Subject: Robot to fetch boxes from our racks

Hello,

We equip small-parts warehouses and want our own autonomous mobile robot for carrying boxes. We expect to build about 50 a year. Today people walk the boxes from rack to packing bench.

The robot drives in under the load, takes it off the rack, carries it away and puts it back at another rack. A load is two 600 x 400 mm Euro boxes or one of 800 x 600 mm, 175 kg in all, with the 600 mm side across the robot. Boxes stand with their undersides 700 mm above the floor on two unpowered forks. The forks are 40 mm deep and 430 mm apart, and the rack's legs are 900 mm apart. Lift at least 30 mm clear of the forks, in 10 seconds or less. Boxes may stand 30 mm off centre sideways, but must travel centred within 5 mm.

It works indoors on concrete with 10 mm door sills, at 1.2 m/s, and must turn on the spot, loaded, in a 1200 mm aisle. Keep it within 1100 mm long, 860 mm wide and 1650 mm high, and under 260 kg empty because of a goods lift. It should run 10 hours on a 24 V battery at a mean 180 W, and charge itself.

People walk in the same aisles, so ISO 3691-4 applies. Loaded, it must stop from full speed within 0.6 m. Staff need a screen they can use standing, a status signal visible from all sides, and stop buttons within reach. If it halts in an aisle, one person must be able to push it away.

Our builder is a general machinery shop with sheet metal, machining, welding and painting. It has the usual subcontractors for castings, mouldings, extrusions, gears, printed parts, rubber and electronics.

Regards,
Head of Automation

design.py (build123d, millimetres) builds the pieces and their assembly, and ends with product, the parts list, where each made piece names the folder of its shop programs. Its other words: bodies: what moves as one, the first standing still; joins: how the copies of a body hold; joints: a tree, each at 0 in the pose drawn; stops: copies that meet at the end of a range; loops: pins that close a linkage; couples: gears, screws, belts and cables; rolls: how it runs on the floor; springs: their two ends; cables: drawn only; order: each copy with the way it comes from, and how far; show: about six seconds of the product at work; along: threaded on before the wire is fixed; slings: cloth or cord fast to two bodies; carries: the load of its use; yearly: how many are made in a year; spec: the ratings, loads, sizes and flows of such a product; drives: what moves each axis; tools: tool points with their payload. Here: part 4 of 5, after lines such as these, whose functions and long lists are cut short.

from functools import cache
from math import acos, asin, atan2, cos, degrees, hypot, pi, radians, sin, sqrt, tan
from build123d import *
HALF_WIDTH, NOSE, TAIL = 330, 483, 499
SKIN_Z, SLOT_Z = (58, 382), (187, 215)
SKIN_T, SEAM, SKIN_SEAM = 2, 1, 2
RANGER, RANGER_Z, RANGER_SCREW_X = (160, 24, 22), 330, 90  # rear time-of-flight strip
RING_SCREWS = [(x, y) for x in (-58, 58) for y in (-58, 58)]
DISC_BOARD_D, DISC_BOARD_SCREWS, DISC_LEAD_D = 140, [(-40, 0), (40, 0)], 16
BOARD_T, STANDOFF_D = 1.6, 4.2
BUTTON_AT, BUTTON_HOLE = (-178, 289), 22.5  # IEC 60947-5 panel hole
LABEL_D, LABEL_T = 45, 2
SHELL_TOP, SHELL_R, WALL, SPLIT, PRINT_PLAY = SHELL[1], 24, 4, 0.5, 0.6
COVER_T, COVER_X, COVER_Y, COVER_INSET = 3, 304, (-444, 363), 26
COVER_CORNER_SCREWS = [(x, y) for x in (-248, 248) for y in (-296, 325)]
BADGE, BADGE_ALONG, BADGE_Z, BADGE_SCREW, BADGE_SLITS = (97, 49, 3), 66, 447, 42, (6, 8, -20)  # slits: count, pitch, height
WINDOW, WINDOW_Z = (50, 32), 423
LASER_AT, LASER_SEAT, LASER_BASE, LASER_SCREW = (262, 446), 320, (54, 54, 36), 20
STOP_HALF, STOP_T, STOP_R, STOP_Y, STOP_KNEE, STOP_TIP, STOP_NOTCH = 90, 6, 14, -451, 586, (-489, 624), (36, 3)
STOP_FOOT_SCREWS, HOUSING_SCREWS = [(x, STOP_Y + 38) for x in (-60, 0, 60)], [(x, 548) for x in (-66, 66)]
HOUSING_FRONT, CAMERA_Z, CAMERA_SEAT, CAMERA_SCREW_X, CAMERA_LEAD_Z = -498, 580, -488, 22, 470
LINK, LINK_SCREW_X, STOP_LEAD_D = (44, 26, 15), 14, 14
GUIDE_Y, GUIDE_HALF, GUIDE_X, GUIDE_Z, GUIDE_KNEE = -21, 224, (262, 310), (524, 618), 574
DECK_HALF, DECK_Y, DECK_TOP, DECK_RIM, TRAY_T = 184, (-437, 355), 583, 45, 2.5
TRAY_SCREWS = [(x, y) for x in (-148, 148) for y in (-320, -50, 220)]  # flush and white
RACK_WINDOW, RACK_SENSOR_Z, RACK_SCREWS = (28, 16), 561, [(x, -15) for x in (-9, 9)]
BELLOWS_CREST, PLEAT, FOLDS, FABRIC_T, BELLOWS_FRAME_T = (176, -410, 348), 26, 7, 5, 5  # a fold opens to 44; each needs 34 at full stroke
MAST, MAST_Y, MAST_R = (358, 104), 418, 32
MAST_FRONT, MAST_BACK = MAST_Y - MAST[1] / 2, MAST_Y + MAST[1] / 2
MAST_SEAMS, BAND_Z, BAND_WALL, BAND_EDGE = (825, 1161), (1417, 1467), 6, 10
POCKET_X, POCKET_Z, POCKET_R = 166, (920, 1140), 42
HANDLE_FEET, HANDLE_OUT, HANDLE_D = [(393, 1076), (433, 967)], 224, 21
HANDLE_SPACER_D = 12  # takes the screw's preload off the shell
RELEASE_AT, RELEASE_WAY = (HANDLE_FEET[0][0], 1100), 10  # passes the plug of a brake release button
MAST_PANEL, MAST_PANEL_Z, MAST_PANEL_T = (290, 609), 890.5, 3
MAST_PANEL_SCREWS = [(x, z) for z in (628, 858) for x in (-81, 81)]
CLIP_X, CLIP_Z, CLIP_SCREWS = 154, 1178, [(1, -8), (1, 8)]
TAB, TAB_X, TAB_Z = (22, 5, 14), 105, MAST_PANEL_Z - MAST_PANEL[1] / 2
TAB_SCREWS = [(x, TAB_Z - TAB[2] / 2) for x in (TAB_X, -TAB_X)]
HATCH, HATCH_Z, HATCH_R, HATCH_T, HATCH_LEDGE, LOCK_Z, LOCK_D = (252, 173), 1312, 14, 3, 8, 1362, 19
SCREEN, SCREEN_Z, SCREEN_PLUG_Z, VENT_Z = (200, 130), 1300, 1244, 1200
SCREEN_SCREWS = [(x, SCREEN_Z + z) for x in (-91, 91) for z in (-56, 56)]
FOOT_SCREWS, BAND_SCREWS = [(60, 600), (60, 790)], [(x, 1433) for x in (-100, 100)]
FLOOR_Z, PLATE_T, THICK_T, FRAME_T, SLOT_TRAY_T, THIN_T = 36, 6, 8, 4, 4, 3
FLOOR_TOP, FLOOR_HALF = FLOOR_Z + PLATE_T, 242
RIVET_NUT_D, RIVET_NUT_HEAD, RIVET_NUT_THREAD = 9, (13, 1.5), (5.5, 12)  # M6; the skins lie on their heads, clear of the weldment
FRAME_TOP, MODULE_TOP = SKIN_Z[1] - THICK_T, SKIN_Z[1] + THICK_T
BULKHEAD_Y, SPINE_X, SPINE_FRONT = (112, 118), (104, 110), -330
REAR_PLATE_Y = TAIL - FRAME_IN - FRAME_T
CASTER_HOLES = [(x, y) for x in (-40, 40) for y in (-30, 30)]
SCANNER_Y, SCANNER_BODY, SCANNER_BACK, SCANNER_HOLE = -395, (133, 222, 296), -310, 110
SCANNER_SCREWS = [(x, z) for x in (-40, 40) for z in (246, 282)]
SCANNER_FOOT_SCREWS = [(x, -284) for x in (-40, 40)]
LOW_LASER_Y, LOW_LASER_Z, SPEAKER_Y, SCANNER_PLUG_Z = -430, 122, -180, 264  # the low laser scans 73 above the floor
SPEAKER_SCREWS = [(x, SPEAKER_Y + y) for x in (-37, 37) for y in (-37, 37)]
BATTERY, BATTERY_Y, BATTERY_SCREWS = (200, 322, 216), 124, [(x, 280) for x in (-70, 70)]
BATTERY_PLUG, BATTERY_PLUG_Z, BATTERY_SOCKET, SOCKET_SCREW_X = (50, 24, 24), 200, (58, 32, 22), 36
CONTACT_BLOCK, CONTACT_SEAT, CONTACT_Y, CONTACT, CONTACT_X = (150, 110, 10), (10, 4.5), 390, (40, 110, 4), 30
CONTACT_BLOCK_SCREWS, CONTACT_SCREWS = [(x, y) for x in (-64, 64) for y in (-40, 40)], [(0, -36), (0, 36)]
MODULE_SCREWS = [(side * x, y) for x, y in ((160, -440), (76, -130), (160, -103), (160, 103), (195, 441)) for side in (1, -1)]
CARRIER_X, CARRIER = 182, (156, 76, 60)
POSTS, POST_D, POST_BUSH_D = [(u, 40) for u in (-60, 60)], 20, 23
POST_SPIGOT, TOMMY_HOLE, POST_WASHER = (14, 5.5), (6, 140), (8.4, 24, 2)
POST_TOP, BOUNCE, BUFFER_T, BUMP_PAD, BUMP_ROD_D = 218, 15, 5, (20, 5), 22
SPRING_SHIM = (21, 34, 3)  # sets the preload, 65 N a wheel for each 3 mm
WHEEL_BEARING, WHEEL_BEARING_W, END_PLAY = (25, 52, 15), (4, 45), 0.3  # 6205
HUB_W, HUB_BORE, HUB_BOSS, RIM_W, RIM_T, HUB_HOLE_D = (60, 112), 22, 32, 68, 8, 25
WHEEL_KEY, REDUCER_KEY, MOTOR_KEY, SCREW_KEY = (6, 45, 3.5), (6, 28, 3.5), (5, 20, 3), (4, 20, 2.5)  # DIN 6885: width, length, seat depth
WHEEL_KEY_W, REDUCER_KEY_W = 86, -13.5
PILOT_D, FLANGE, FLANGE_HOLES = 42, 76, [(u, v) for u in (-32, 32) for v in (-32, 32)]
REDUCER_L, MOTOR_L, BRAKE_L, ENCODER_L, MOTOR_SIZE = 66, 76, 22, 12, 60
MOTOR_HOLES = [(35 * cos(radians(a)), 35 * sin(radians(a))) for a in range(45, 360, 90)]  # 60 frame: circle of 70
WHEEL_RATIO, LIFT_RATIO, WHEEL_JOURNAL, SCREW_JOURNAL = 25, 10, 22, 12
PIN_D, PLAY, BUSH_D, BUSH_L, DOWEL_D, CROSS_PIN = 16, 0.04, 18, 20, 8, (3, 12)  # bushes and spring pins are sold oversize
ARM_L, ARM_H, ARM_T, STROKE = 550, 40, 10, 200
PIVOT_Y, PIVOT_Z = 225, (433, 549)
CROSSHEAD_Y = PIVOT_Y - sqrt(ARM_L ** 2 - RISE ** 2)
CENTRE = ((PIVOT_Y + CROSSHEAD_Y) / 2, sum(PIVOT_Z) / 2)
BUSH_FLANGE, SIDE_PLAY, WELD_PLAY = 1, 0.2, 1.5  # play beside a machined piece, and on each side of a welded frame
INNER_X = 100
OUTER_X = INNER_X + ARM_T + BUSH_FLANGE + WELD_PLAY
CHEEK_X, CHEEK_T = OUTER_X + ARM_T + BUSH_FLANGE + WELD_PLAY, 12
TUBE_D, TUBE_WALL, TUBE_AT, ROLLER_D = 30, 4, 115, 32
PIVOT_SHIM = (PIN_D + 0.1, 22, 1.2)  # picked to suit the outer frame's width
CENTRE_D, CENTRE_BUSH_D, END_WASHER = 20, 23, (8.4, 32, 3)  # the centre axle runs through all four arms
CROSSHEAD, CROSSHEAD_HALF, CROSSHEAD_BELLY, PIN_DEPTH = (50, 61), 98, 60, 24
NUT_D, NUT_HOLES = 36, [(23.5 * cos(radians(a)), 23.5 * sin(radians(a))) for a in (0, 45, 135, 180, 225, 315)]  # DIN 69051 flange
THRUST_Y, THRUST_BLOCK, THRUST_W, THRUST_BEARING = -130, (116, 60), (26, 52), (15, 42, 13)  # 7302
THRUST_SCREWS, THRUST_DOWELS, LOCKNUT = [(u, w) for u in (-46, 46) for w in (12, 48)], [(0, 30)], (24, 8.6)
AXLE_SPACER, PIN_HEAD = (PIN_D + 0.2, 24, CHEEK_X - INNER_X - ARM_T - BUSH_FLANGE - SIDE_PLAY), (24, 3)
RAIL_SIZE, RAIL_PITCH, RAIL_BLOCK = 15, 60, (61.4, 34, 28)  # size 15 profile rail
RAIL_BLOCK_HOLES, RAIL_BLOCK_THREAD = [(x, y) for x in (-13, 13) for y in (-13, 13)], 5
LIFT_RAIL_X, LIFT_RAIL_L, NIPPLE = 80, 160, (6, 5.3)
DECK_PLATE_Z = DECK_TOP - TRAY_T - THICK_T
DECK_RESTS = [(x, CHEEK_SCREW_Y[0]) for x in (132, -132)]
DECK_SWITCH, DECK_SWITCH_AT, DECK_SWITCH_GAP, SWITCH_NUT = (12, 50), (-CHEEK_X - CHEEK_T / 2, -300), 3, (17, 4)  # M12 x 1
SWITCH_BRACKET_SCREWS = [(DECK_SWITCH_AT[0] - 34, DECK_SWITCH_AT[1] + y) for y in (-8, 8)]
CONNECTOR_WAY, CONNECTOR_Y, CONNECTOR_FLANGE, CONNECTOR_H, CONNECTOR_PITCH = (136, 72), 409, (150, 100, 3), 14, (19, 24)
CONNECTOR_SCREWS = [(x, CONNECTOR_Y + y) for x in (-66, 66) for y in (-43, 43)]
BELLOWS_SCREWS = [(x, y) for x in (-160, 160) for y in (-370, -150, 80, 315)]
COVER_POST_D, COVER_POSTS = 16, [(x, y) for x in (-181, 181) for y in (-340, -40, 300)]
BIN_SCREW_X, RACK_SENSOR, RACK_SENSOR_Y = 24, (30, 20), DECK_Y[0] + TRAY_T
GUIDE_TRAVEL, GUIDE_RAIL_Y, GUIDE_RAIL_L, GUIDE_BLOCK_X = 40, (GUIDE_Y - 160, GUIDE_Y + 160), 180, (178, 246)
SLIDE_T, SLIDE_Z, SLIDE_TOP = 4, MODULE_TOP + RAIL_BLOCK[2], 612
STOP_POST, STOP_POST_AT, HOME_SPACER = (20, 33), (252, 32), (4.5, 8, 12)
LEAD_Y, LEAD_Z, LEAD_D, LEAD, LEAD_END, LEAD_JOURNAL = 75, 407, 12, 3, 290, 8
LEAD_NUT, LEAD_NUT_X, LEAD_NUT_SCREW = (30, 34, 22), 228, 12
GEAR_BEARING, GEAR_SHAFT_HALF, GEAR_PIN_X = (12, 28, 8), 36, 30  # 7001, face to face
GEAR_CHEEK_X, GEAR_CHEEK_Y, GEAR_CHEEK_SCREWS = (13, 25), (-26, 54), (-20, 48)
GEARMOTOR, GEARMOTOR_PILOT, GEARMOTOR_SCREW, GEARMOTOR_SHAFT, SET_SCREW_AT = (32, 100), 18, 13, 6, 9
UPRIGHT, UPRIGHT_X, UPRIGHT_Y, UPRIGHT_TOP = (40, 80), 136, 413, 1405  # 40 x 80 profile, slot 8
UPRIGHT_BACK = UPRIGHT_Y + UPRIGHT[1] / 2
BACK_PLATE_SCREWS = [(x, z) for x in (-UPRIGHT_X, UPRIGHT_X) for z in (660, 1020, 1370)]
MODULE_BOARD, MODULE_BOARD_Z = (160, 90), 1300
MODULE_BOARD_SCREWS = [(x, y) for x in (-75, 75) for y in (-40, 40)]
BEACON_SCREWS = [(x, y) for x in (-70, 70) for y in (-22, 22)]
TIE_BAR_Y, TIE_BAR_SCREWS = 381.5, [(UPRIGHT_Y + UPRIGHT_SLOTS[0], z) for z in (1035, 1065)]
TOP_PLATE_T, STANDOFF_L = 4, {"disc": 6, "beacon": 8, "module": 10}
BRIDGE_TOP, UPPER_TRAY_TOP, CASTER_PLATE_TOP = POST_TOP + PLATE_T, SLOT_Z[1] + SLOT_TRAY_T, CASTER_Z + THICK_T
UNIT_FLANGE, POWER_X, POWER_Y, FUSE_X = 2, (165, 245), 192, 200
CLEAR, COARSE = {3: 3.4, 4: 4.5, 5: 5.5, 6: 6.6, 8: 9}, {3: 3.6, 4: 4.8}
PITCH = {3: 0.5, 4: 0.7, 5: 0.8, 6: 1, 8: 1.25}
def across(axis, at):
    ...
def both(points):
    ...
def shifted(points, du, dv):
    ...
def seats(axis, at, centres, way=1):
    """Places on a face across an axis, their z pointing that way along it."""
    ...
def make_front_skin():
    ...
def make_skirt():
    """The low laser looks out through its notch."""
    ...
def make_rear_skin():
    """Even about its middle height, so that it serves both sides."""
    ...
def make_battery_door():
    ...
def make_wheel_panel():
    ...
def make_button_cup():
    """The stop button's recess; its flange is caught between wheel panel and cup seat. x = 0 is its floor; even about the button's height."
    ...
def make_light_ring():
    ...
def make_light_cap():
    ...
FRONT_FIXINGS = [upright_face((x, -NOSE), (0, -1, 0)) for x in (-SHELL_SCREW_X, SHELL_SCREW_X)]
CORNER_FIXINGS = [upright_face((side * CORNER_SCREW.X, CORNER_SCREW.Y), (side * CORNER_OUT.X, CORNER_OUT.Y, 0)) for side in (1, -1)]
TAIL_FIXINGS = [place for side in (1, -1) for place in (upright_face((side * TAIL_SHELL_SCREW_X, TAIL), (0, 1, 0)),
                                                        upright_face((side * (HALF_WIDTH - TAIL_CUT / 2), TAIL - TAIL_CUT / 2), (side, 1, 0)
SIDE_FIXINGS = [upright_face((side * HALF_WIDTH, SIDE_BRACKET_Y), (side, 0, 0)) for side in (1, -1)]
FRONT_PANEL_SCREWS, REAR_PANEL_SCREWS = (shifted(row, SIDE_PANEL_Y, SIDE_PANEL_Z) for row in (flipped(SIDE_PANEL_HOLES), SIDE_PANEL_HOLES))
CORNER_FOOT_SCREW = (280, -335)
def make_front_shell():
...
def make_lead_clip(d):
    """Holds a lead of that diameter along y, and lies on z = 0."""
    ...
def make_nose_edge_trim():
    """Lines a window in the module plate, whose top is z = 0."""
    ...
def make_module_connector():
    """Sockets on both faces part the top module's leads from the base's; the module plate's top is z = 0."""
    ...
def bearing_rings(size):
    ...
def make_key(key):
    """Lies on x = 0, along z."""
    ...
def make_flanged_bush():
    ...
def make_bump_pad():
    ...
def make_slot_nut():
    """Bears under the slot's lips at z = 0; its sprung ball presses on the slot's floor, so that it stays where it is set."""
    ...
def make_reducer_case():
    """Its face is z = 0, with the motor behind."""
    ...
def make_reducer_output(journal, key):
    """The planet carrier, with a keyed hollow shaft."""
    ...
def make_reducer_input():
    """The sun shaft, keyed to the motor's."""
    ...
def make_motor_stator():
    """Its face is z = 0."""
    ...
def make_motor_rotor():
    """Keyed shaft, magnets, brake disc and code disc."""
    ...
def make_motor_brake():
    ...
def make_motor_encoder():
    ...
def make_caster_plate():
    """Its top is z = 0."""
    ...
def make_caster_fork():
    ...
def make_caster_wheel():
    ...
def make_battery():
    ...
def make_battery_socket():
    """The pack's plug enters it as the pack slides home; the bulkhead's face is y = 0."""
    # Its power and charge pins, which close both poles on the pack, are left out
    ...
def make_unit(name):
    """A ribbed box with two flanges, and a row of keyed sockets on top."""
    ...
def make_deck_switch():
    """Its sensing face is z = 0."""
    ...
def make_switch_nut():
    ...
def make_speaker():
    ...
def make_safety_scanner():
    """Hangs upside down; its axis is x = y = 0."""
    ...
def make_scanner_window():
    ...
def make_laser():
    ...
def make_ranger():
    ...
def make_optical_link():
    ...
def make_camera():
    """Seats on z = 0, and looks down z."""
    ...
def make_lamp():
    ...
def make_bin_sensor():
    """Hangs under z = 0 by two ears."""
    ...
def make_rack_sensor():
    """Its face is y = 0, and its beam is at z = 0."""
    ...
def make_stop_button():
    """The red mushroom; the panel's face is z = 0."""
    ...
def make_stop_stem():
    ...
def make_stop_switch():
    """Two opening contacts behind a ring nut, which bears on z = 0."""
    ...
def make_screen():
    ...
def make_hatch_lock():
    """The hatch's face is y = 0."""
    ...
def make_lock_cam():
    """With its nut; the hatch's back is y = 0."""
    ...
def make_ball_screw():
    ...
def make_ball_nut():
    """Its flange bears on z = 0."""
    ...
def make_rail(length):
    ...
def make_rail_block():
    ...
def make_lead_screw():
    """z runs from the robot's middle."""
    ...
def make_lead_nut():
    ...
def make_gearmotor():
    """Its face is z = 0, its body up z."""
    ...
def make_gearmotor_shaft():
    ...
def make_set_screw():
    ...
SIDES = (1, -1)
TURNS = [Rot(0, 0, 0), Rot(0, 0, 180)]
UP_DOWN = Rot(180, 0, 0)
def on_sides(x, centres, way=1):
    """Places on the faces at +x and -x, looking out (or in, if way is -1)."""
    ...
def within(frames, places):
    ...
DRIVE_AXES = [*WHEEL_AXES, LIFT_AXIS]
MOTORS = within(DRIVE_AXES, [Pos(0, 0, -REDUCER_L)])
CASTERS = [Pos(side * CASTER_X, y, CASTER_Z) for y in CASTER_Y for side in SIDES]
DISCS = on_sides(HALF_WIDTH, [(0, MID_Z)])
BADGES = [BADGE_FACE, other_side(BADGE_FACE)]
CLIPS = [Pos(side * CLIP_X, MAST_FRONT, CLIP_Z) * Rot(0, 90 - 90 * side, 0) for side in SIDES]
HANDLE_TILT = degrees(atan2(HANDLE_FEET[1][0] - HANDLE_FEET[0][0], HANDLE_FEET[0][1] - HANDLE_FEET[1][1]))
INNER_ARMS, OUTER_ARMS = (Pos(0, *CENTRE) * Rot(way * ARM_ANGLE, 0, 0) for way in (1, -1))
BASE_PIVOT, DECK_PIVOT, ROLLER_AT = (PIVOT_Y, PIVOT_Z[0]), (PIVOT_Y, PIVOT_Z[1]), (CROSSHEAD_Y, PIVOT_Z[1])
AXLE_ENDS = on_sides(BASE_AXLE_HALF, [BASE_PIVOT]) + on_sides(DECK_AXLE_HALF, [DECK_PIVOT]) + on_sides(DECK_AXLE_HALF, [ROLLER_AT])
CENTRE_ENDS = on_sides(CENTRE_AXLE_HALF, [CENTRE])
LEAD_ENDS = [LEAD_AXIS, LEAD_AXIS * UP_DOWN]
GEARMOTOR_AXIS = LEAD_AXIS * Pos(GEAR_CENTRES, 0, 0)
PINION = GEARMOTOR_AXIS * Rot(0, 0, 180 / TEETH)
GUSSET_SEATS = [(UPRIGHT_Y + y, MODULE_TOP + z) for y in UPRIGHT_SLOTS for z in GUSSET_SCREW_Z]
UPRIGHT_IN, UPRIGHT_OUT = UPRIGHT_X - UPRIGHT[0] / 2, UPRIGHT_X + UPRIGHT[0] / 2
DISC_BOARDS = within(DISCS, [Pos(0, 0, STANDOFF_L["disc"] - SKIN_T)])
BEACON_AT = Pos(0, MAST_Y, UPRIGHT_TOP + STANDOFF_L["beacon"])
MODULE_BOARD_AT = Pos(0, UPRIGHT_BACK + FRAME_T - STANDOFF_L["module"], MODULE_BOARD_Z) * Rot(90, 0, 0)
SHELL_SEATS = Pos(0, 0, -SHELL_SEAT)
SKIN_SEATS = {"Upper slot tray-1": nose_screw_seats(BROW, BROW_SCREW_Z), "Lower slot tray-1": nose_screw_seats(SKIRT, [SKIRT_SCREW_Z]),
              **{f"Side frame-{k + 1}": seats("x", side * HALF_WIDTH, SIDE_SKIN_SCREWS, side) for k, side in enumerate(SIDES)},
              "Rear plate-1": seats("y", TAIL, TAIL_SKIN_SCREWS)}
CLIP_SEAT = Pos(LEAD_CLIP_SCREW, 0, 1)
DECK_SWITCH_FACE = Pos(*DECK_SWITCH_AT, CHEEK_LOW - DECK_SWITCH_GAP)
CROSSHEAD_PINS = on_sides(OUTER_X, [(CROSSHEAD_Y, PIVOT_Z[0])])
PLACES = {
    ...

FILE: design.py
    "Board standoff": seats("y", UPRIGHT_BACK + FRAME_T, shifted(MODULE_BOARD_SCREWS, 0, MODULE_BOARD_Z), -1),
    "Beacon standoff": seats("z", UPRIGHT_TOP, shifted(BEACON_SCREWS, 0, MAST_Y)),
    "Panel clip": CLIPS,
    "Panel tab": [Pos(side * TAB_X, MAST_FRONT, TAB_Z) for side in SIDES],
    "Handle": within([Pos(side * POCKET_X, *HANDLE_FEET[0]) * Rot(HANDLE_TILT, 0, 0) * turn for side, turn in zip(SIDES, TURNS)], [Pos()]),
}

# Every screw that goes into metal in the running gear, the lift and the centring drive is set with medium thread lock.
SCREWS = {  # standard, thread, length, and the seat of each head
    "Caster screw": (CAP, 8, 12, within(CASTERS, seats("z", -4, CASTER_HOLES, -1))),
    "Contact block screw": (CAP, 5, 10, seats("z", FLOOR_Z - CONTACT_SEAT[1], shifted(CONTACT_BLOCK_SCREWS, 0, CONTACT_Y), -1)),
    "Contact screw": (SUNK, 4, 12, within(PLACES["Charging contact"], seats("z", 0, CONTACT_SCREWS, -1))),
    "Charging clip screw": (BUTTON, 4, 6, within(PLACES["Charging lead clip"], [CLIP_SEAT])),
    "Socket screw": (BUTTON, 4, 8, seats("y", BULKHEAD_Y[0] - THIN_T, SOCKET_SCREWS, -1)),
    "Post foot screw": (BUTTON, 8, 20, seats("z", FLOOR_Z - POST_WASHER[2], POST_XY, -1)),
    "Post head screw": (BUTTON, 8, 20, seats("z", BRIDGE_TOP + POST_WASHER[2], POST_XY)),
    "Bump rod screw": (BUTTON, 8, 20, seats("z", BRIDGE_TOP, BUMP_XY)),
    "Bearing cap screw": (BUTTON, 5, 12, within(WHEEL_AXES, seats("z", CARRIER[2] + THIN_T, FLANGE_HOLES))),
    "Reducer screw": (CAP, 5, 16, within(DRIVE_AXES, seats("z", -8, FLANGE_HOLES, -1))),
    "Motor screw": (CAP, 5, 16, within(MOTORS, seats("z", -8, MOTOR_HOLES, -1))),
    "Wheel screw, thread lock": (BUTTON, 8, 20, within(WHEEL_AXES, [Pos(0, 0, HUB_W[1] + END_WASHER[2])])),
    "Speaker screw": (BUTTON, 4, 12, seats("z", FLOOR_Z, SPEAKER_SCREWS, -1)),
    "Base unit screw": (BUTTON, 4, 8, unit_seats("Computer", "Wheel servo drive", "Contactor", "Main relay", "Fuse block", "Motor fuse block", "Control fuse")),
    "Tray unit screw": (BUTTON, 4, 6, unit_seats("Safety controller", "Brake relay", "Brake chopper", "Converter", "Reserve battery")),
    "Low laser screw": (CAP, 4, 12, seats("z", LOW_LASER_Z + PLATE_T, both([(LASER_SCREW, LOW_LASER_Y)]))),
    "Scanner screw": (BUTTON, 5, 12, seats("y", SCANNER_BACK + THIN_T, SCANNER_SCREWS)),
    "Scanner foot screw": (BUTTON, 4, 8, seats("z", UPPER_TRAY_TOP + THIN_T, SCANNER_FOOT_SCREWS)),
    "Ranger screw": (BUTTON, 4, 6, seats("y", REAR_PLATE_Y + FRAME_T + SKIN_T, both([(RANGER_SCREW_X, RANGER_Z)]))),
    "Battery screw": (BUTTON, 6, 10, seats("y", BATTERY_Y + BATTERY[1], BATTERY_SCREWS)),
    "Skin screw": (BUTTON, 6, 16, [seat for row in SKIN_SEATS.values() for seat in row]),
    "Ring screw": (BUTTON, 3, 8, within(DISCS, seats("z", -SKIN_T, RING_SCREWS, -1))),
    "Disc board screw": (BUTTON, 3, 6, within(DISC_BOARDS, seats("z", BOARD_T, DISC_BOARD_SCREWS))),
    "Module screw": (CAP, 8, 16, seats("z", MODULE_TOP, MODULE_SCREWS)),
    "Block foot screw": (CAP, 8, 25, seats("z", SKIN_Z[1], THRUST_XY + PIVOT_SCREWS, -1)),
    "Upright foot screw": (CAP, 8, 25, seats("z", SKIN_Z[1], UPRIGHT_ENDS, -1)),
    "Deck rest screw": (CAP, 6, 20, seats("z", SKIN_Z[1], DECK_RESTS, -1)),
    "Deck clip screw": (BUTTON, 4, 8, within(PLACES["Deck lead clip"], [CLIP_SEAT])),
    "Tray screw": (SUNK, 3, 10, seats("z", DECK_TOP, TRAY_SCREWS)),
    "Rail screw": (CAP, 4, 16, RAIL_SEATS),
    "Stop post screw": (CAP, 6, 40, seats("z", MODULE_TOP + STOP_POST[1], STOP_POSTS)),
    "Module unit screw": (BUTTON, 4, 8, unit_seats("Lift servo drive", "Limit switch")),
    "Home switch screw": (BUTTON, 4, 20, unit_seats("Home switch")),
    "Switch bracket screw": (BUTTON, 4, 10, seats("z", MODULE_TOP + THIN_T, SWITCH_BRACKET_SCREWS)),
    "Connector screw": (BUTTON, 4, 10, seats("z", MODULE_TOP + CONNECTOR_FLANGE[2], CONNECTOR_SCREWS)),
    "Ball nut screw": (CAP, 6, 20, seats("y", CROSSHEAD_Y - CROSSHEAD[0] / 2 - 10, shifted(NUT_HOLES, 0, PIVOT_Z[0]), -1)),
    "Crosshead screw": (CAP, 4, 50, seats("z", PIVOT_Z[0] + CROSSHEAD[1] / 2, both(shifted(RAIL_BLOCK_HOLES, LIFT_RAIL_X, CROSSHEAD_Y)))),
    "Crosshead pin screw": (CAP, 8, 55, within(CROSSHEAD_PINS, [Pos(0, 0, PIN_HEAD[1])])),
    "Axle screw, thread lock": (BUTTON, 6, 12, within(AXLE_ENDS, [Pos(0, 0, 2)])),
    "Centre screw, thread lock": (BUTTON, 8, 20, within(CENTRE_ENDS, [Pos(0, 0, END_WASHER[2])])),
    "Cheek screw": (SUNK, 6, 20, seats("z", DECK_TOP - TRAY_T, CHEEK_SCREWS)),
    "Bellows screw": (SUNK, 4, 12, seats("z", DECK_TOP - TRAY_T, BELLOWS_SCREWS)),
    "Deck sensor screw": (BUTTON, 4, 10, seats("z", DECK_PLATE_Z - 3, DECK_SENSOR_SCREWS, -1)),
    "Rack sensor screw": (BUTTON, 3, 8, seats("y", DECK_Y[0], shifted(RACK_SCREWS, 0, RACK_SENSOR_Z), -1)),
    "Gearmotor screw": (BUTTON, 3, 20, within([GEARMOTOR_AXIS], seats("z", GEAR_CHEEK_X[0], [(0, v) for v in (-GEARMOTOR_SCREW, GEARMOTOR_SCREW)], -1))),
    "Gear cheek screw": (CAP, 5, 40, seats("z", 2 * LEAD_Z - MODULE_TOP, GEAR_CHEEK_XY)),
    "Slide screw": (BUTTON, 4, 8, seats("z", SLIDE_Z + SLIDE_T, both(SLIDE_FLOOR_SCREWS))),
    "Guide screw, thread lock": (BUTTON, 4, 6, on_sides(GUIDE_X[1], shifted(GUIDE_SCREWS, GUIDE_Y, 0))),
    "Side panel screw": (TAPPING, 3.5, 13, on_sides(HALF_WIDTH, FRONT_PANEL_SCREWS + REAR_PANEL_SCREWS)),
    "Side bracket screw": (BUTTON, 5, 20, SIDE_FIXINGS),
    "Bracket screw": (BUTTON, 5, 12, within(SHELL_BRACKETS, [BRACKET_FOOT])),
    "Shell screw": (BUTTON, 5, 12, within(FRONT_FIXINGS + CORNER_FIXINGS + TAIL_FIXINGS, [SHELL_SEATS])),
    "Corner foot screw": (BUTTON, 5, 12, seats("z", MODULE_TOP + 5, both([CORNER_FOOT_SCREW]))),
    "Cover post screw": (CAP, 6, 20, seats("z", SKIN_Z[1], COVER_POSTS + COVER_CORNER_SCREWS, -1)),
    "Cover screw": (BUTTON, 4, 16, seats("z", SHELL_TOP + 6, COVER_POSTS)),
    "Cover corner screw": (SUNK, 4, 12, seats("z", SHELL_TOP, COVER_CORNER_SCREWS)),
    "Badge screw": (TAPPING, 2.9, 9.5, within(BADGES, seats("z", BADGE[2], both([(BADGE_SCREW, 0)])))),
    "Side laser screw": (BUTTON, 4, 10, on_sides(LASER_SEAT - WALL, LASER_SCREWS, -1)),
    "Pod screw": (TAPPING, 3.5, 13, on_sides(HALF_WIDTH - WALL, POD_SCREWS, -1)),
    "Stop plate screw": (BUTTON, 6, 12, seats("z", MODULE_TOP + STOP_T, STOP_FOOT_SCREWS)),
    "Housing screw": (TAPPING, 3.5, 16, seats("y", STOP_Y + STOP_T, HOUSING_SCREWS)),
    "Camera screw": (TAPPING, 2.9, 9.5, seats("y", CAMERA_SEAT + UNIT_FLANGE, both([(CAMERA_SCREW_X, CAMERA_Z)]))),
    "Link screw": (BUTTON, 4, 12, seats("y", STOP_Y + STOP_T, both([(LINK_SCREW_X, WINDOW_Z)]))),
    "Gusset screw": (BUTTON, 6, 16, on_sides(UPRIGHT_IN - FRAME_T, GUSSET_SEATS, -1)),
    "Tie bar screw": (BUTTON, 6, 12, seats("x", UPRIGHT_IN - SKIN_T, TIE_BAR_SCREWS, -1)),
    "Gusset foot screw": (BUTTON, 6, 12, GUSSET_FOOT_SEATS),
    "Back plate screw": (BUTTON, 6, 16, seats("y", UPRIGHT_BACK + FRAME_T, BACK_PLATE_SCREWS)),
    "Mast unit screw": (BUTTON, 4, 6, unit_seats("Network switch", "Antenna")),
    "Module board screw": (BUTTON, 3, 6, within([MODULE_BOARD_AT], seats("z", BOARD_T, MODULE_BOARD_SCREWS))),
    "Mast foot screw": (BUTTON, 4, 16, seats("y", MAST_BACK - 1, both(FOOT_SCREWS))),
    "Handle screw": (CAP, 6, 30, on_sides(POCKET_X + 10, HANDLE_FEET)),
    "Mast panel screw": (TAPPING, 3.5, 13, seats("y", MAST_FRONT - MAST_PANEL_T, MAST_PANEL_SCREWS, -1)),
    "Tab screw": (TAPPING, 3.5, 13, seats("y", MAST_FRONT - TAB[1], TAB_SCREWS, -1)),
    "Clip screw": (TAPPING, 2.9, 9.5, seats("y", MAST_FRONT - MAST_PANEL_T, both(shifted(CLIP_SCREWS, CLIP_X, CLIP_Z)), -1)),
    "Screen screw": (BUTTON, 4, 12, seats("y", UPRIGHT_BACK + FRAME_T + 8, SCREEN_SCREWS)),
    "Top plate screw": (BUTTON, 8, 20, seats("z", UPRIGHT_TOP + TOP_PLATE_T, UPRIGHT_ENDS)),
    "Beacon screw": (BUTTON, 3, 6, within([BEACON_AT], seats("z", BOARD_T, BEACON_SCREWS))),
    "Band screw": (BUTTON, 4, 10, seats("y", MAST_BACK + 1, BAND_SCREWS)),
}
PLACES.update({name: row[3] for name, row in SCREWS.items()})


def placed(name, piece):
    return [place * piece for place in PLACES[name]]


def screws(name):
    return placed(name, screw(*SCREWS[name][:3]))


if __name__ == "__main__":
    assembly = Compound(children=[
        Pos(0, 0, FLOOR_Z) * make_floor_plate(),  # Floor plate-1
        *placed("Bulkhead", make_bulkhead()),  # Bulkhead
        *placed("Front spine", make_front_spine()),  # Front spine
        *placed("Rear spine", make_rear_spine()),  # Rear spine
        *placed("Front caster plate", make_front_caster_plate()),  # Front caster plate
        *placed("Rear caster plate", make_rear_caster_plate()),  # Rear caster plate
        *placed("Side frame", make_side_frame()),  # Side frame
        *placed("Cup seat", make_cup_seat()),  # Cup seat
        Pos(0, REAR_PLATE_Y, 0) * make_rear_plate(),  # Rear plate-1
        Pos(0, BATTERY_Y + BATTERY[1] - 4 - PLATE_T, 0) * make_battery_bar(),  # Battery bar-1
        Pos(0, LOW_LASER_Y, LOW_LASER_Z) * make_nose_plate(),  # Nose plate-1
        make_lower_slot_tray(),  # Lower slot tray-1
        make_upper_slot_tray(),  # Upper slot tray-1
        Pos(0, 0, FRAME_TOP) * make_top_frame(),  # Top frame-1
        *placed("Rivet nut", make_rivet_nut()),  # Rivet nut
        *placed("Caster plate", make_caster_plate()),  # Caster plate
        *placed("Caster fork", make_caster_fork()),  # Caster fork
        *placed("Caster wheel", make_caster_wheel()),  # Caster wheel
        Pos(0, CONTACT_Y, FLOOR_Z) * make_contact_block(),  # Contact block-1
        *placed("Charging contact", make_charging_contact()),  # Charging contact
        *placed("Charging lead clip", make_lead_clip(6)),  # Charging lead clip
        *placed("Guide post", make_guide_post()),  # Guide post
        *placed("Post washer", sleeve(*POST_WASHER)),  # Post washer
        *placed("Droop buffer", make_droop_buffer()),  # Droop buffer
        *placed("Suspension spring", make_suspension_spring()),  # Suspension spring
        *placed("Spring shim", sleeve(*SPRING_SHIM)),  # Spring shim
        Pos(0, 0, POST_TOP) * make_suspension_bridge(),  # Suspension bridge-1
        *placed("Bump rod", make_bump_rod()),  # Bump rod
        *placed("Bump pad", make_bump_pad()),  # Bump pad
        *placed("Wheel carrier", make_wheel_carrier()),  # Wheel carrier
        *placed("Post bush", sleeve(POST_D + 0.03, POST_BUSH_D, BUSH_L)),  # Post bush
        *placed("Wheel bearing inner", bearing_rings(WHEEL_BEARING)[0]),  # Wheel bearing inner
        *placed("Wheel bearing outer", bearing_rings(WHEEL_BEARING)[1]),  # Wheel bearing outer
        *placed("Bearing cap", make_bearing_cap()),  # Bearing cap
        *placed("Wheel shaft", make_wheel_shaft()),  # Wheel shaft
        *placed("Reducer key", make_key(REDUCER_KEY)),  # Reducer key
        *placed("Wheel key", make_key(WHEEL_KEY)),  # Wheel key
        *placed("Wheel hub", make_wheel_hub()),  # Wheel hub
        *placed("Tread", make_tread()),  # Tread
        *placed("Wheel washer", sleeve(*END_WASHER)),  # Wheel washer
        *placed("Wheel reducer", make_reducer_case()),  # Wheel reducer
        *placed("Wheel reducer output", make_reducer_output(WHEEL_JOURNAL, REDUCER_KEY)),  # Wheel reducer output
        *placed("Wheel reducer input", make_reducer_input()),  # Wheel reducer input
        *placed("Motor stator", make_motor_stator()),  # Motor stator
        *placed("Motor rotor", make_motor_rotor()),  # Motor rotor
        *placed("Motor brake", make_motor_brake()),  # Motor brake
        *placed("Motor encoder", make_motor_encoder()),  # Motor encoder
        make_battery(),  # Battery-1
        Pos(0, BULKHEAD_Y[0], BATTERY_PLUG_Z) * make_battery_socket(),  # Battery socket-1
        *placed("Computer", make_unit("Computer")),  # Computer
        *placed("Wheel servo drive", make_unit("Wheel servo drive")),  # Wheel servo drive
        *placed("Safety controller", make_unit("Safety controller")),  # Safety controller
        *placed("Brake relay", make_unit("Brake relay")),  # Brake relay
        *placed("Brake chopper", make_unit("Brake chopper")),  # Brake chopper
        *placed("Converter", make_unit("Converter")),  # Converter
        *placed("Reserve battery", make_unit("Reserve battery")),  # Reserve battery
        *placed("Contactor", make_unit("Contactor")),  # Contactor
        *placed("Main relay", make_unit("Main relay")),  # Main relay
        *placed("Fuse block", make_unit("Fuse block")),  # Fuse block
        *placed("Motor fuse block", make_unit("Motor fuse block")),  # Motor fuse block
        *placed("Control fuse", make_unit("Control fuse")),  # Control fuse
        Pos(0, SPEAKER_Y, FLOOR_TOP) * make_speaker(),  # Speaker-1
        make_scanner_bracket(),  # Scanner bracket-1
        Pos(0, SCANNER_Y, 0) * make_safety_scanner(),  # Safety scanner-1
        Pos(0, SCANNER_Y, 0) * make_scanner_window(),  # Scanner window-1
        Pos(0, LOW_LASER_Y, LOW_LASER_Z) * Rot(0, 0, 90) * UP_DOWN * make_laser(),  # Low laser-1
        Pos(0, REAR_PLATE_Y + FRAME_T, RANGER_Z) * Rot(-90, 0, 0) * make_ranger(),  # Rear ranger-1
        make_front_skin(),  # Front skin-1
        make_skirt(),  # Skirt-1
        *placed("Rear skin", make_rear_skin()),  # Rear skin
        make_battery_door(),  # Battery door-1
        *placed("Wheel panel", make_wheel_panel()),  # Wheel panel
        *placed("Button cup", make_button_cup()),  # Button cup
        *placed("Light ring", make_light_ring()),  # Light ring
        *placed("Light cap", make_light_cap()),  # Light cap
        *placed("Disc standoff", sleeve(3, STANDOFF_D, STANDOFF_L["disc"])),  # Disc standoff
        *placed("Disc board", make_disc_board()),  # Disc board
        *placed("Stop label", sleeve(BUTTON_HOLE, LABEL_D, LABEL_T)),  # Stop label
        *placed("Stop button", make_stop_button()),  # Stop button
        *placed("Stop stem", make_stop_stem()),  # Stop stem
        *placed("Stop switch", make_stop_switch()),  # Stop switch
        Pos(0, 0, MODULE_TOP - THICK_T) * make_module_plate(),  # Module plate-1
        *placed("Lift rail", make_rail(LIFT_RAIL_L)),  # Lift rail
        *placed("Guide rail", make_rail(GUIDE_RAIL_L)),  # Guide rail
        *placed("Rail block", make_rail_block()),  # Rail block
        *placed("Stop post", make_stop_post()),  # Stop post
        *placed("Deck rest", make_deck_rest()),  # Deck rest
        *placed("Deck lead clip", make_lead_clip(4)),  # Deck lead clip
        Pos(0, 0, MODULE_TOP) * make_module_connector(),  # Module connector-1
        Pos(0, 0, MODULE_TOP) * make_nose_edge_trim(),  # Nose edge trim-1
        *placed("Limit switch", make_unit("Limit switch")),  # Limit switch
        make_switch_bracket(),  # Switch bracket-1
        DECK_SWITCH_FACE * make_deck_switch(),  # Deck switch-1
        *placed("Switch nut", make_switch_nut()),  # Switch nut
        *placed("Home spacer", sleeve(*HOME_SPACER)),  # Home spacer
        *placed("Home switch", make_unit("Home switch")),  # Home switch
        *placed("Lift servo drive", make_unit("Lift servo drive")),  # Lift servo drive
        LIFT_AXIS * make_thrust_block(),  # Thrust block-1
        *placed("Dowel", rod(DOWEL_D, 20, 0.8)),  # Dowel
        *placed("Thrust bearing inner", bearing_rings(THRUST_BEARING)[0]),  # Thrust bearing inner
        *placed("Thrust bearing outer", bearing_rings(THRUST_BEARING)[1]),  # Thrust bearing outer
        LIFT_AXIS * Pos(0, 0, 3 + END_PLAY / 2) * make_thrust_sleeve(),  # Thrust sleeve-1
        LIFT_AXIS * Pos(0, 0, THRUST_W[0] - LOCKNUT[1]) * sleeve(THRUST_BEARING[0], *LOCKNUT),  # Locknut-1
        LIFT_AXIS * make_ball_screw(),  # Ball screw-1
        LIFT_AXIS * Pos(0, 0, THRUST_Y - CROSSHEAD_Y + CROSSHEAD[0] / 2) * make_ball_nut(),  # Ball nut-1
        LIFT_AXIS * Pos(SCREW_JOURNAL / 2 - SCREW_KEY[2], 0, REDUCER_KEY_W) * make_key(SCREW_KEY),  # Ball screw key-1
        LIFT_AXIS * make_reducer_case(),  # Lift reducer-1
        LIFT_AXIS * make_reducer_output(SCREW_JOURNAL, SCREW_KEY),  # Lift reducer output-1
        LIFT_AXIS * make_reducer_input(),  # Lift reducer input-1
        Pos(0, CROSSHEAD_Y, PIVOT_Z[0]) * make_crosshead(),  # Crosshead-1
        *placed("Crosshead pin", make_crosshead_pin()),  # Crosshead pin
        *placed("Pivot block", make_pivot_block()),  # Pivot block
        *placed("Scissor arm", make_scissor_arm()),  # Scissor arm
        INNER_ARMS * Pos(-INNER_X, TUBE_AT, 0) * Rot(0, 90, 0) * make_inner_tube(),  # Inner tube-1
        OUTER_ARMS * Pos(-OUTER_X, -TUBE_AT, 0) * Rot(0, 90, 0) * make_outer_tube(),  # Outer tube-1
        *placed("Arm bush", make_flanged_bush()),  # Arm bush
        Pos(-BASE_AXLE_HALF, *BASE_PIVOT) * Rot(0, 90, 0) * make_base_axle(),  # Base axle-1
        *placed("Pivot shim", sleeve(*PIVOT_SHIM)),  # Pivot shim
        *placed("Centre bush", sleeve(CENTRE_D + 0.03, CENTRE_BUSH_D, ARM_T)),  # Centre bush
        Pos(-CENTRE_AXLE_HALF, *CENTRE) * Rot(0, 90, 0) * make_centre_axle(),  # Centre axle-1
        *placed("Centre washer", sleeve(*END_WASHER)),  # Centre washer
        *placed("Deck axle", make_deck_axle()),  # Deck axle
        *placed("Axle spacer", make_axle_spacer()),  # Axle spacer
        *placed("Track roller", sleeve(PIN_D, ROLLER_D, CHEEK_T - SIDE_PLAY)),  # Track roller
        *placed("Axle washer", sleeve(6.4, 24, 2)),  # Axle washer
        *placed("Deck cheek", make_deck_cheek()),  # Deck cheek
        Pos(0, 0, DECK_PLATE_Z) * make_deck_plate(),  # Deck plate-1
        make_deck_tray(),  # Deck tray-1
        *placed("Bin sensor", make_bin_sensor()),  # Bin sensor

        Pos(0, RACK_SENSOR_Y, RACK_SENSOR_Z) * make_rack_sensor(),  # Rack sensor-1
        make_bellows(),  # Bellows-1
        Pos(0, 0, DECK_PLATE_Z) * make_bellows_frame(),  # Bellows frame-1
        *placed("Gear cheek", make_gear_cheek()),  # Gear cheek
        *placed("Gear bearing inner", bearing_rings(GEAR_BEARING)[0]),  # Gear bearing inner
        *placed("Gear bearing outer", bearing_rings(GEAR_BEARING)[1]),  # Gear bearing outer
        LEAD_AXIS * make_gear_shaft(),  # Gear shaft-1
        GEARMOTOR_AXIS * Pos(0, 0, GEAR_CHEEK_X[1]) * make_gearmotor(),  # Centring motor-1
        PINION * Pos(0, 0, GEAR_CHEEK_X[1]) * make_gearmotor_shaft(),  # Centring motor shaft-1
        PINION * make_pinion(),  # Pinion-1
        PINION * Pos(GEARMOTOR_SHAFT / 2 - 0.5, 0, SET_SCREW_AT) * Rot(0, 90, 0) * Pos(0, 0, 5) * make_set_screw(),  # Set screw-1
        LEAD_ENDS[0] * make_lead_screw(),  # Left lead screw-1
        LEAD_ENDS[1] * make_lead_screw(),  # Right lead screw-1
        Pos(LEAD_NUT_X, LEAD_Y, LEAD_Z) * make_lead_nut(),  # Left lead nut-1
        Pos(-LEAD_NUT_X, LEAD_Y, LEAD_Z) * make_lead_nut(),  # Right lead nut-1
        *placed("Cross pin", rod(*CROSS_PIN)),  # Cross pin
        *placed("Slide foot", make_slide_foot()),  # Slide foot
        *placed("Slide rib", make_slide_rib()),  # Slide rib
        *placed("Slide bar", make_slide_bar()),  # Slide bar
        *placed("Guide plate", make_guide_plate()),  # Guide plate
        *placed("Guide ramp", make_guide_ramp()),  # Guide ramp
        make_left_side_panel(),  # Left side panel-1
        make_right_side_panel(),  # Right side panel-1
        *placed("Shell bracket", make_shell_bracket()),  # Shell bracket
        make_front_shell(),  # Front shell-1
        make_left_front_corner(),  # Left front corner-1
        make_right_front_corner(),  # Right front corner-1
        make_left_rear_corner(),  # Left rear corner-1
        make_right_rear_corner(),  # Right rear corner-1
        *placed("Badge", make_badge()),  # Badge
        *placed("Side laser", make_laser()),  # Side laser
        make_left_pod(),  # Left pod-1
        make_right_pod(),  # Right pod-1
        *placed("Cover post", make_cover_post()),  # Cover post
        Pos(0, 0, SHELL_TOP - COVER_T) * make_top_cover(),  # Top cover-1
        make_stop_plate(),  # Stop plate-1
        make_camera_housing(),  # Camera housing-1
        Pos(0, CAMERA_SEAT, CAMERA_Z) * Rot(-90, 0, 0) * make_camera(),  # Camera-1
        *placed("Lamp", make_lamp()),  # Lamp
        Pos(0, STOP_Y, WINDOW_Z) * Rot(90, 0, 0) * make_optical_link(),  # Optical link-1
        *placed("Upright", make_upright()),  # Upright
        *placed("Gusset", make_gusset()),  # Gusset
        *placed("Slot nut", make_slot_nut()),  # Slot nut
        make_tie_bar(),  # Tie bar-1
        *placed("Lead grommet", sleeve(RELEASE_WAY - 2, RELEASE_WAY - 0.1, UPRIGHT[0])),  # Lead grommet
        Pos(0, UPRIGHT_BACK, 0) * make_back_plate(),  # Back plate-1
        *placed("Network switch", make_unit("Network switch")),  # Network switch
        *placed("Antenna", make_unit("Antenna")),  # Antenna
        *placed("Board standoff", sleeve(3, STANDOFF_D, STANDOFF_L["module"])),  # Board standoff
        MODULE_BOARD_AT * make_thermal_pad(),  # Thermal pad-1
        MODULE_BOARD_AT * make_module_board(),  # Module board-1
        make_left_mast_foot(),  # Left mast foot-1
        make_right_mast_foot(),  # Right mast foot-1
        make_mast_middle(),  # Mast middle-1
        make_mast_head(),  # Mast head-1
        Pos(0, MAST_FRONT, HATCH_Z) * make_hatch(),  # Hatch-1
        Pos(0, MAST_FRONT, LOCK_Z) * make_hatch_lock(),  # Hatch lock-1
        Pos(0, MAST_FRONT + HATCH_T, LOCK_Z) * make_lock_cam(),  # Lock cam-1
        Pos(0, MAST_FRONT, 0) * make_mast_panel(),  # Mast panel-1
        *placed("Panel clip", make_panel_clip()),  # Panel clip
        *placed("Panel tab", make_panel_tab()),  # Panel tab
        *placed("Handle spacer", sleeve(CLEAR[6], HANDLE_SPACER_D, POCKET_X - UPRIGHT_OUT)),  # Handle spacer
        *placed("Handle", make_handle()),  # Handle
        Pos(0, UPRIGHT_BACK + FRAME_T, SCREEN_Z) * Rot(-90, 0, 0) * make_screen(),  # Screen-1
        make_mast_top_plate(),  # Mast top plate-1
        *placed("Beacon standoff", sleeve(3, STANDOFF_D, STANDOFF_L["beacon"])),  # Beacon standoff
        BEACON_AT * make_beacon_board(),  # Beacon board-1
        Pos(0, MAST_Y, BAND_Z[0]) * make_light_band(),  # Light band-1
        *screws("Caster screw"),  # Caster screw
        *screws("Contact block screw"),  # Contact block screw
        *screws("Contact screw"),  # Contact screw
        *screws("Charging clip screw"),  # Charging clip screw
        *screws("Socket screw"),  # Socket screw
        *screws("Post foot screw"),  # Post foot screw
        *screws("Post head screw"),  # Post head screw
        *screws("Bump rod screw"),  # Bump rod screw
        *screws("Bearing cap screw"),  # Bearing cap screw
        *screws("Reducer screw"),  # Reducer screw
        *screws("Motor screw"),  # Motor screw
        *screws("Wheel screw, thread lock"),  # Wheel screw, thread lock
        *screws("Speaker screw"),  # Speaker screw
        *screws("Base unit screw"),  # Base unit screw
        *screws("Tray unit screw"),  # Tray unit screw
        *screws("Low laser screw"),  # Low laser screw
        *screws("Scanner screw"),  # Scanner screw
        *screws("Scanner foot screw"),  # Scanner foot screw
        *screws("Ranger screw"),  # Ranger screw
        *screws("Battery screw"),  # Battery screw
        *screws("Skin screw"),  # Skin screw
        *screws("Ring screw"),  # Ring screw
        *screws("Disc board screw"),  # Disc board screw
        *screws("Module screw"),  # Module screw
        *screws("Block foot screw"),  # Block foot screw
        *screws("Upright foot screw"),  # Upright foot screw
        *screws("Deck rest screw"),  # Deck rest screw
        *screws("Deck clip screw"),  # Deck clip screw
        *screws("Tray screw"),  # Tray screw
        *screws("Rail screw"),  # Rail screw
        *screws("Stop post screw"),  # Stop post screw
        *screws("Module unit screw"),  # Module unit screw
        *screws("Home switch screw"),  # Home switch screw
        *screws("Switch bracket screw"),  # Switch bracket screw
        *screws("Connector screw"),  # Connector screw
        *screws("Ball nut screw"),  # Ball nut screw
        *screws("Crosshead screw"),  # Crosshead screw
        *screws("Crosshead pin screw"),  # Crosshead pin screw
        *screws("Axle screw, thread lock"),  # Axle screw, thread lock
        *screws("Centre screw, thread lock"),  # Centre screw, thread lock
        *screws("Cheek screw"),  # Cheek screw
        *screws("Bellows screw"),  # Bellows screw
        *screws("Deck sensor screw"),  # Deck sensor screw
        *screws("Rack sensor screw"),  # Rack sensor screw
        *screws("Gearmotor screw"),  # Gearmotor screw
        *screws("Gear cheek screw"),  # Gear cheek screw
        *screws("Slide screw"),  # Slide screw
        *screws("Guide screw, thread lock"),  # Guide screw, thread lock
        *screws("Side panel screw"),  # Side panel screw
        *screws("Side bracket screw"),  # Side bracket screw
        *screws("Bracket screw"),  # Bracket screw
        *screws("Shell screw"),  # Shell screw
        *screws("Corner foot screw"),  # Corner foot screw
        *screws("Cover post screw"),  # Cover post screw
        *screws("Cover screw"),  # Cover screw
        *screws("Cover corner screw"),  # Cover corner screw
        *screws("Badge screw"),  # Badge screw
        *screws("Side laser screw"),  # Side laser screw
        *screws("Pod screw"),  # Pod screw
        *screws("Stop plate screw"),  # Stop plate screw
        *screws("Housing screw"),  # Housing screw
        *screws("Camera screw"),  # Camera screw
        *screws("Link screw"),  # Link screw
        *screws("Gusset screw"),  # Gusset screw
        *screws("Tie bar screw"),  # Tie bar screw
        *screws("Gusset foot screw"),  # Gusset foot screw
        *screws("Back plate screw"),  # Back plate screw
        *screws("Mast unit screw"),  # Mast unit screw
        *screws("Module board screw"),  # Module board screw
        *screws("Mast foot screw"),  # Mast foot screw
        *screws("Handle screw"),  # Handle screw
        *screws("Mast panel screw"),  # Mast panel screw
        *screws("Tab screw"),  # Tab screw
        *screws("Clip screw"),  # Clip screw
        *screws("Screen screw"),  # Screen screw
        *screws("Top plate screw"),  # Top plate screw
        *screws("Beacon screw"),  # Beacon screw
        *screws("Band screw"),  # Band screw
    ])


# ==== The product
GREY, DARK, BLACK, WHITE = "#a9a9ad paint", "#4a4c52 paint", "black paint", "white paint"
STEEL, SHEET_ALU, ALU, SHAFT, NYLON = "mild steel S235", "aluminium 5052-H32", "aluminium 6061-T6", "hardened shaft steel", "PA12"


def made(material, finish, *names):
    return {name: {"folder": name.lower().replace(" ", "_"), "material": material, "finish": finish} for name in names}


def bought(what, finish, grams, threads=(), **more):
    return {"bought": what, "finish": finish, "grams": grams, **({"threads": list(threads)} if threads else {}), **more}


def taps(axis, start, end, d, centres=((0, 0),), pitch=None, male=False):
    point = lambda at, centre: list(across(axis, at).from_local_coords(centre))
    return [{"male": male, "d": d, "pitch": pitch or PITCH[d], "from": point(start, centre), "to": point(end, centre)} for centre in centres]


def all_of(*names):
    return [f"{name}-{k + 1}" for name in names for k in range(len(PLACES.get(name, [0])))]


def share(k, parts, *names):
    """The k-th of several equal runs of each name's copies."""
    return [copy for name in names for copies in [all_of(name)] for copy in copies[k * len(copies) // parts:(k + 1) * len(copies) // parts]]


def pairs(these, those, how):
    return [[a, b, how] for a, b in zip(these, those)]


def each_to(these, that, how):
    return [[a, that, how] for a in these]


def put(copies, way=None, travel=0, **more):
    return {"put": [copies] if isinstance(copies, str) else copies, **({"from": list(way), "travel": travel} if way else {}), **more}


def along_z(copies, travel=60, way=1):
    """Steps that bring each copy down its own z, all that share a direction at once."""
    steps = {}
    for copy in copies:
        name, _, k = copy.rpartition("-")
        steps.setdefault(tuple(round(way * v, 5) + 0.0 for v in Plane(PLACES[name][int(k) - 1]).z_dir), []).append(copy)
    return [put(copies, direction, travel) for direction, copies in steps.items()]


def drive_in(*names):
    return [step for name in names for step in along_z(all_of(name), SCREWS[name][2] + 5)]


def group(name, *steps):
    return {"group": name, "steps": list(steps)}


UP, DOWN, FRONT, REAR, OUT = (0, 0, 1), (0, 0, -1), (0, -1, 0), (0, 1, 0), [(1, 0, 0), (-1, 0, 0)]
HANDS, CORNERS = ("left", "right"), ("front left", "front right", "rear left", "rear right")
MOTOR = "brushless servo motor 24 V 400 W, 1.27 N m, 3000 rpm, with 2 N m brake and encoder"
MOTOR_PARTS, MOTOR_FIXED = ("Motor stator", "Motor rotor", "Motor brake", "Motor encoder"), ("Motor stator", "Motor brake", "Motor encoder")
WHEEL_REDUCER, LIFT_REDUCER = (f"planetary reducer {ratio}:1, frame 60, hollow shaft" for ratio in (WHEEL_RATIO, LIFT_RATIO))
CASTER, BALL_SCREW, BELLOWS = "swivel caster 125 x 32, 200 kg", "ball screw 20 x 5 with flanged nut", "pleated lift table bellows with end frames"
GEARMOTOR_NAME, STOP_NAME = "DC servo motor 24 V 40 W with gearhead and encoder, 1.2 N m, 300 rpm", "emergency stop button 40 with two opening contacts, 24 V 3 A"
SERVO_DRIVE = "servo drive 24 V, 25 A, 60 A peak, with quick-stop input, safe torque off, encoder output and isolated logic supply"
SCANNER = "safety laser scanner 24 V 5 W, PL d, 240 deg, with range data by Ethernet"
THRUST_PAIR, GEAR_PAIR = "angular-contact ball bearing 7302", "sealed angular-contact ball bearing 7001"
LEAD_SETS = [f"lead screw Tr12 x 3 with nut, {hand} hand" for hand in ("right", "left")]
LASER_TAPS = taps("z", 0, 9, 4, [(0, v) for v in (-LASER_SCREW, LASER_SCREW)])
REDUCER_TAPS = taps("z", -REDUCER_L, 11 - REDUCER_L, 5, MOTOR_HOLES)
NUT_TAPS = taps("z", LEAD_NUT[2] / 2, LEAD_NUT[2] / 2 - 8, 4, [(0, y) for y in (-LEAD_NUT_SCREW, LEAD_NUT_SCREW)])
SCREW_FINISH = {**dict.fromkeys(("Skin screw", "Mast panel screw", "Handle screw", "Side bracket screw", "Tab screw"), "blackened steel"), "Tray screw": WHITE,
                **dict.fromkeys(("Shell screw", "Side panel screw", "Guide screw, thread lock", "Rack sensor screw", "Cover corner screw"), "zinc steel")}
CHASSIS = ("Floor plate", "Bulkhead", "Front spine", "Rear spine", "Front caster plate", "Rear caster plate", "Side frame", "Cup seat", "Rear plate", "Battery bar",
           "Nose plate", "Lower slot tray", "Upper slot tray", "Top frame")

PIECES = {
    **made(STEEL, BLACK, *CHASSIS, "Suspension bridge", "Scanner bracket"),
    **made(STEEL, "zinc steel", "Bearing cap", "Shell bracket", "Gusset", "Inner tube", "Outer tube", "Tie bar", "Switch bracket"),
    **made(STEEL, WHITE, "Stop plate", "Slide foot", "Slide rib", "Slide bar"),
    **made("structural steel S355", "zinc steel", "Scissor arm", "Deck cheek"),
    **made("steel DC01", WHITE, "Deck tray"),
    **made(SHAFT, "steel", "Guide post", "Base axle", "Centre axle", "Deck axle"),
    **made("alloy steel 42CrMo4", "blackened steel", "Wheel shaft", "Crosshead pin", "Gear shaft"),
    **made("free-cutting steel 11SMnPb30", "blackened steel", "Stop post", "Thrust sleeve"),
    **made("brass C360", "brass", "Pinion", "Axle spacer"),
    **made("spring steel", "blackened steel", "Suspension spring"),
    **made("copper", "nickel", "Charging contact"),
    **made(ALU, "aluminium", "Wheel carrier", "Wheel hub", "Bump rod", "Thrust block", "Crosshead", "Pivot block", "Deck plate", "Gear cheek",
           "Cover post", "Deck rest"),
    **made(ALU, "black anodised aluminium", "Module plate"),
    **made("aluminium 6063-T6", "aluminium", "Upright"),
    **made(SHEET_ALU, GREY, "Front skin", "Skirt", "Rear skin", "Battery door", "Left side panel", "Right side panel", "Top cover", "Mast panel"),
    **made(SHEET_ALU, DARK, "Wheel panel", "Light cap"),
    **made(SHEET_ALU, WHITE, "Guide plate", "Guide ramp"),
    **made(SHEET_ALU, "aluminium", "Back plate", "Mast top plate"),
    **made(NYLON, GREY, "Front shell", "Left front corner", "Right front corner", "Left rear corner", "Right rear corner", "Left mast foot", "Right mast foot",
           "Mast middle", "Mast head", "Hatch", "Panel clip"),
    **made(NYLON, BLACK, "Button cup", "Badge", "Left pod", "Right pod", "Camera housing", "Panel tab"),
    **made("acrylic", "#dfe6ff plastic", "Light ring"),
    **made("acrylic", "#d5fbe3 plastic", "Light band"),
    **made("acetal (POM)", "black plastic", "Contact block"),
    **made("rubber NBR", "#a8432c plastic", "Tread"),
    **made("rubber NR", "black rubber", "Droop buffer"),
    **made("FR4", "green", "Disc board", "Beacon board", "Module board"),
    "Caster plate": bought(CASTER, "zinc steel", 400),
    "Caster fork": bought(CASTER, "zinc steel", 520),
    "Caster wheel": bought(CASTER, "dark grey plastic", 600),
    "Bump pad": {"bought": "FOOT 20x5"},
    "Post bush": bought("dry plain bush 20 x 23 x 20, PTFE-lined", "bronze", 15),
    "Spring shim": bought("small washer ISO 7092 21 x 34 x 3", "zinc steel", 13),
    "Post washer": bought("large washer ISO 7093 8.4 x 24 x 2", "zinc steel", 6),
    "Centre bush": bought("dry plain bush 20 x 23 x 10, PTFE-lined", "bronze", 8),
    "Arm bush": bought("flanged dry plain bush 16 x 18 x 11, PTFE-lined", "bronze", 6),
    **dict.fromkeys(("Wheel bearing inner", "Wheel bearing outer"), {"bought": "BEARING 6205"}),
    "Gear bearing inner": bought(GEAR_PAIR, "steel", 7),
    "Gear bearing outer": bought(GEAR_PAIR, "steel", 15),
    "Thrust bearing inner": bought(THRUST_PAIR, "steel", 25),
    "Thrust bearing outer": bought(THRUST_PAIR, "steel", 60),
    "Track roller": bought("needle track roller RSTO12, 16 x 32 x 11.8", "steel", 50),
    "Reducer key": bought("parallel key DIN 6885 A 6 x 6 x 28", "steel", 8),
    "Wheel key": bought("parallel key DIN 6885 A 6 x 6 x 45", "steel", 12),
    "Ball screw key": bought("parallel key DIN 6885 A 4 x 4 x 20", "steel", 2),
    **dict.fromkeys(("Wheel washer", "Centre washer"), bought("shaft end washer 8.4 x 32 x 3", "zinc steel", 18)),
    "Pivot shim": bought("shim ring DIN 988 16 x 22 x 1.2", "steel", 2),
    "Axle washer": bought("shaft end washer 6.4 x 24 x 2", "zinc steel", 7),
    "Locknut": bought("self-locking bearing locknut GUK 15 x 1", "zinc steel", 15, taps("z", 0, LOCKNUT[1], 15, pitch=1)),
    "Dowel": {"bought": "ISO2338 8x20"},
    "Rivet nut": bought("blind rivet nut M6, steel, flat head, knurled, grip 3 to 5", "zinc steel", 4, taps("z", *(-z for z in RIVET_NUT_THREAD), 6)),
    "Handle spacer": bought("spacer sleeve 6.6 x 12 x 10", "zinc steel", 6),
    "Charging lead clip": bought("P-clip for a 6 mm lead", "zinc steel", 3),
    "Deck lead clip": bought("P-clip for a 4 mm lead", "zinc steel", 2),
    "Module connector": bought("modular feed-through connector, 21 latching places for power 60 A, signal, Ethernet and antenna", "dark grey plastic", 420),
    "Nose edge trim": bought("self-adhesive edge trim for 8 mm plate, 135 long", "black plastic", 4),
    "Cross pin": bought("coiled spring pin ISO 8750 3 x 12", "blackened steel", 0.5),
    "Set screw": {"bought": "ISO4026 M4x5"},
    "Lead grommet": bought("nylon sleeve grommet 8 x 10 x 40", "white plastic", 1.3),
    "Thermal pad": bought("self-adhesive thermal pad 26 x 26 x 6, 6 W/mK", "grey rubber", 12, material="silicone"),
    "Slot nut": bought("slot nut 8, M6, with spring ball", "zinc steel", 12, taps("z", 3, -5.5, 6)),
    **{f"{name} standoff": {"bought": f"STANDOFF M3x{STANDOFF_L[kind]}"} for name, kind in (("Disc", "disc"), ("Beacon", "beacon"), ("Board", "module"))},
    "Motor stator": bought(MOTOR, BLACK, 850),
    "Motor rotor": bought(MOTOR, "steel", 420),
    "Motor brake": bought(MOTOR, "zinc steel", 300),
    "Motor encoder": bought(MOTOR, "black plastic", 50),
    **{f"{axis} reducer{part}": bought(name, finish, grams, threads) for axis, name in (("Wheel", WHEEL_REDUCER), ("Lift", LIFT_REDUCER))
       for part, finish, grams, threads in (("", "aluminium", 700, REDUCER_TAPS), (" output", "steel", 330, ()), (" input", "steel", 70, ()))},
    "Ball screw": bought(BALL_SCREW, "steel", 520, taps("z", 14, THRUST_W[0], 15, pitch=1, male=True)),
    "Ball nut": bought(BALL_SCREW, "steel", 350),
    "Lift rail": bought(f"ball profile rail size 15, {LIFT_RAIL_L} long", "steel", 215),
    "Guide rail": bought(f"ball profile rail size 15, {GUIDE_RAIL_L} long", "steel", 245),
    "Rail block": bought("recirculating ball profile rail block size 15, HGH15CA", "steel", 180,
                         taps("z", RAIL_BLOCK[2], RAIL_BLOCK[2] - RAIL_BLOCK_THREAD, 4, RAIL_BLOCK_HOLES)),
    "Centring motor": bought(GEARMOTOR_NAME, "steel", 380, taps("z", 0, 10, 3, [(0, v) for v in (-GEARMOTOR_SCREW, GEARMOTOR_SCREW)])),
    "Centring motor shaft": bought(GEARMOTOR_NAME, "steel", 10),
    "Left lead screw": bought(LEAD_SETS[0], "steel", 200),
    "Left lead nut": bought(LEAD_SETS[0], "bronze", 160, NUT_TAPS),
    "Right lead screw": bought(LEAD_SETS[1], "steel", 200),
    "Right lead nut": bought(LEAD_SETS[1], "bronze", 160, NUT_TAPS),
    "Bellows": bought(BELLOWS, "black fabric", 900, material="fabric"),
    "Bellows frame": bought(BELLOWS, "black anodised aluminium", 650, taps("z", 0, -BELLOWS_FRAME_T, 4, BELLOWS_SCREWS)),
    "Battery": bought("LiFePO4 battery pack 25.6 V 100 Ah, 100 A, 200 A for 10 s, with protection board, thermistor and CAN gauge", "dark grey paint", 26000),
    "Battery socket": bought("blind-mate battery socket 100 A with charge and data pins, floating 2 mm", "black plastic", 90),
    "Computer": bought("navigation computer 24 V 35 W, passively cooled, with gyroscope and Wi-Fi", "aluminium", 2100),
    **dict.fromkeys(("Wheel servo drive", "Lift servo drive"), bought(SERVO_DRIVE, "#2a4d8f paint", 400)),
    "Safety controller": bought("safety controller 24 V 8 W, two channels, with ramp and standstill monitor, and delayed outputs for safe stop 1 and 2",
                                "yellow plastic", 600),
    "Brake chopper": bought("shunt regulator 24 V with braking resistor, switches at 31 V, 1 kW for 1 s", "aluminium", 220),
    "Brake relay": bought("safe brake relay 24 V, three outputs of 2 A, each through two force-guided contacts", "yellow plastic", 200),
    "Converter": bought("DC converter 24 V to 12 V, 100 W", "aluminium", 450),
    "Reserve battery": bought("reserve battery 24 V 15 Wh, with charger, two outputs of 4 A and wake-up input", "black plastic", 400),
    "Contactor": bought("two-pole DC contactor 24 V 100 A, with coil suppressor", "black plastic", 350),
    "Main relay": bought("two-pole main relay 24 V 100 A, with 63 A fuse", "black plastic", 250),
    "Fuse block": bought("fuse block 32 V with negative busbar, 6 x 10 A", "black plastic", 200),
    "Motor fuse block": bought("fuse block 32 V 150 A with negative busbar, 4 x 30 A slow and 1 x 5 A", "black plastic", 220),
    "Control fuse": bought("fuse holder 32 V with 2 A fuse", "black plastic", 60),
    "Home switch": bought("inductive switch 24 V, side face, senses all metals at 4 mm", "#d98a1f plastic", 15),
    "Home spacer": bought("spacer sleeve 4.5 x 8 x 12", "zinc steel", 3),
    "Deck switch": bought("inductive switch M12 x 1, 24 V, flush, senses steel at 4 mm", "nickel", 25,
                          taps("z", 0, 5 - DECK_SWITCH[1], DECK_SWITCH[0], pitch=1, male=True)),
    "Switch nut": bought("sensor nut M12 x 1, 17 across flats", "nickel", 4, taps("z", 0, SWITCH_NUT[1], DECK_SWITCH[0], pitch=1)),
    "Limit switch": bought("inductive limit switch 24 V, senses all metals at 4 mm", "#d98a1f plastic", 15),
    "Network switch": bought("Ethernet switch 24 V 3 W, 8 ports, with power over Ethernet", "dark grey paint", 300),
    "Antenna": bought("Wi-Fi antenna 2.4 and 5 GHz", "black plastic", 25),
    "Speaker": bought("speaker 3.5 inch, 4 ohm, 80 W peak", "black plastic", 450, taps("z", 0, 5, 4, shifted(SPEAKER_SCREWS, 0, -SPEAKER_Y))),
    "Safety scanner": bought(SCANNER, "yellow paint", 1150, taps("y", SCANNER_BACK - SCANNER_Y, SCANNER_BACK - SCANNER_Y - 10, 5, SCANNER_SCREWS)),
    "Scanner window": bought(SCANNER, "black plastic", 150),
    "Low laser": bought("laser scanner 12 V 4 W, 4 m, 126 deg field", "black plastic", 160, LASER_TAPS),
    "Side laser": bought("laser scanner 12 V 4 W, 4 m, 270 deg field", "black plastic", 160, LASER_TAPS),
    "Rear ranger": bought("time-of-flight sensor strip 12 V 2 W", "black plastic", 120),
    "Optical link": bought("optical data link 12 V 2 W", "black plastic", 60, taps("z", 0, 9, 4, both([(LINK_SCREW_X, 0)]))),
    "Camera": bought("docking camera 5 V 1 W, USB", "dark grey plastic", 30),
    "Lamp": {"bought": "LED 5"},
    "Bin sensor": bought("photoelectric sensor 24 V", "black plastic", 25),
    "Rack sensor": bought("photoelectric distance sensor 24 V", "black plastic", 30, taps("y", 0, 8, 3, RACK_SCREWS)),
    "Screen": bought("operator panel 24 V 6 W: touchscreen 7 inch, key switch, on and off buttons", "black plastic", 450),
    "Stop button": bought(STOP_NAME, "#d8281e plastic", 15),
    "Stop stem": bought(STOP_NAME, "black plastic", 20, taps("z", -16, 0, 22, pitch=1, male=True)),
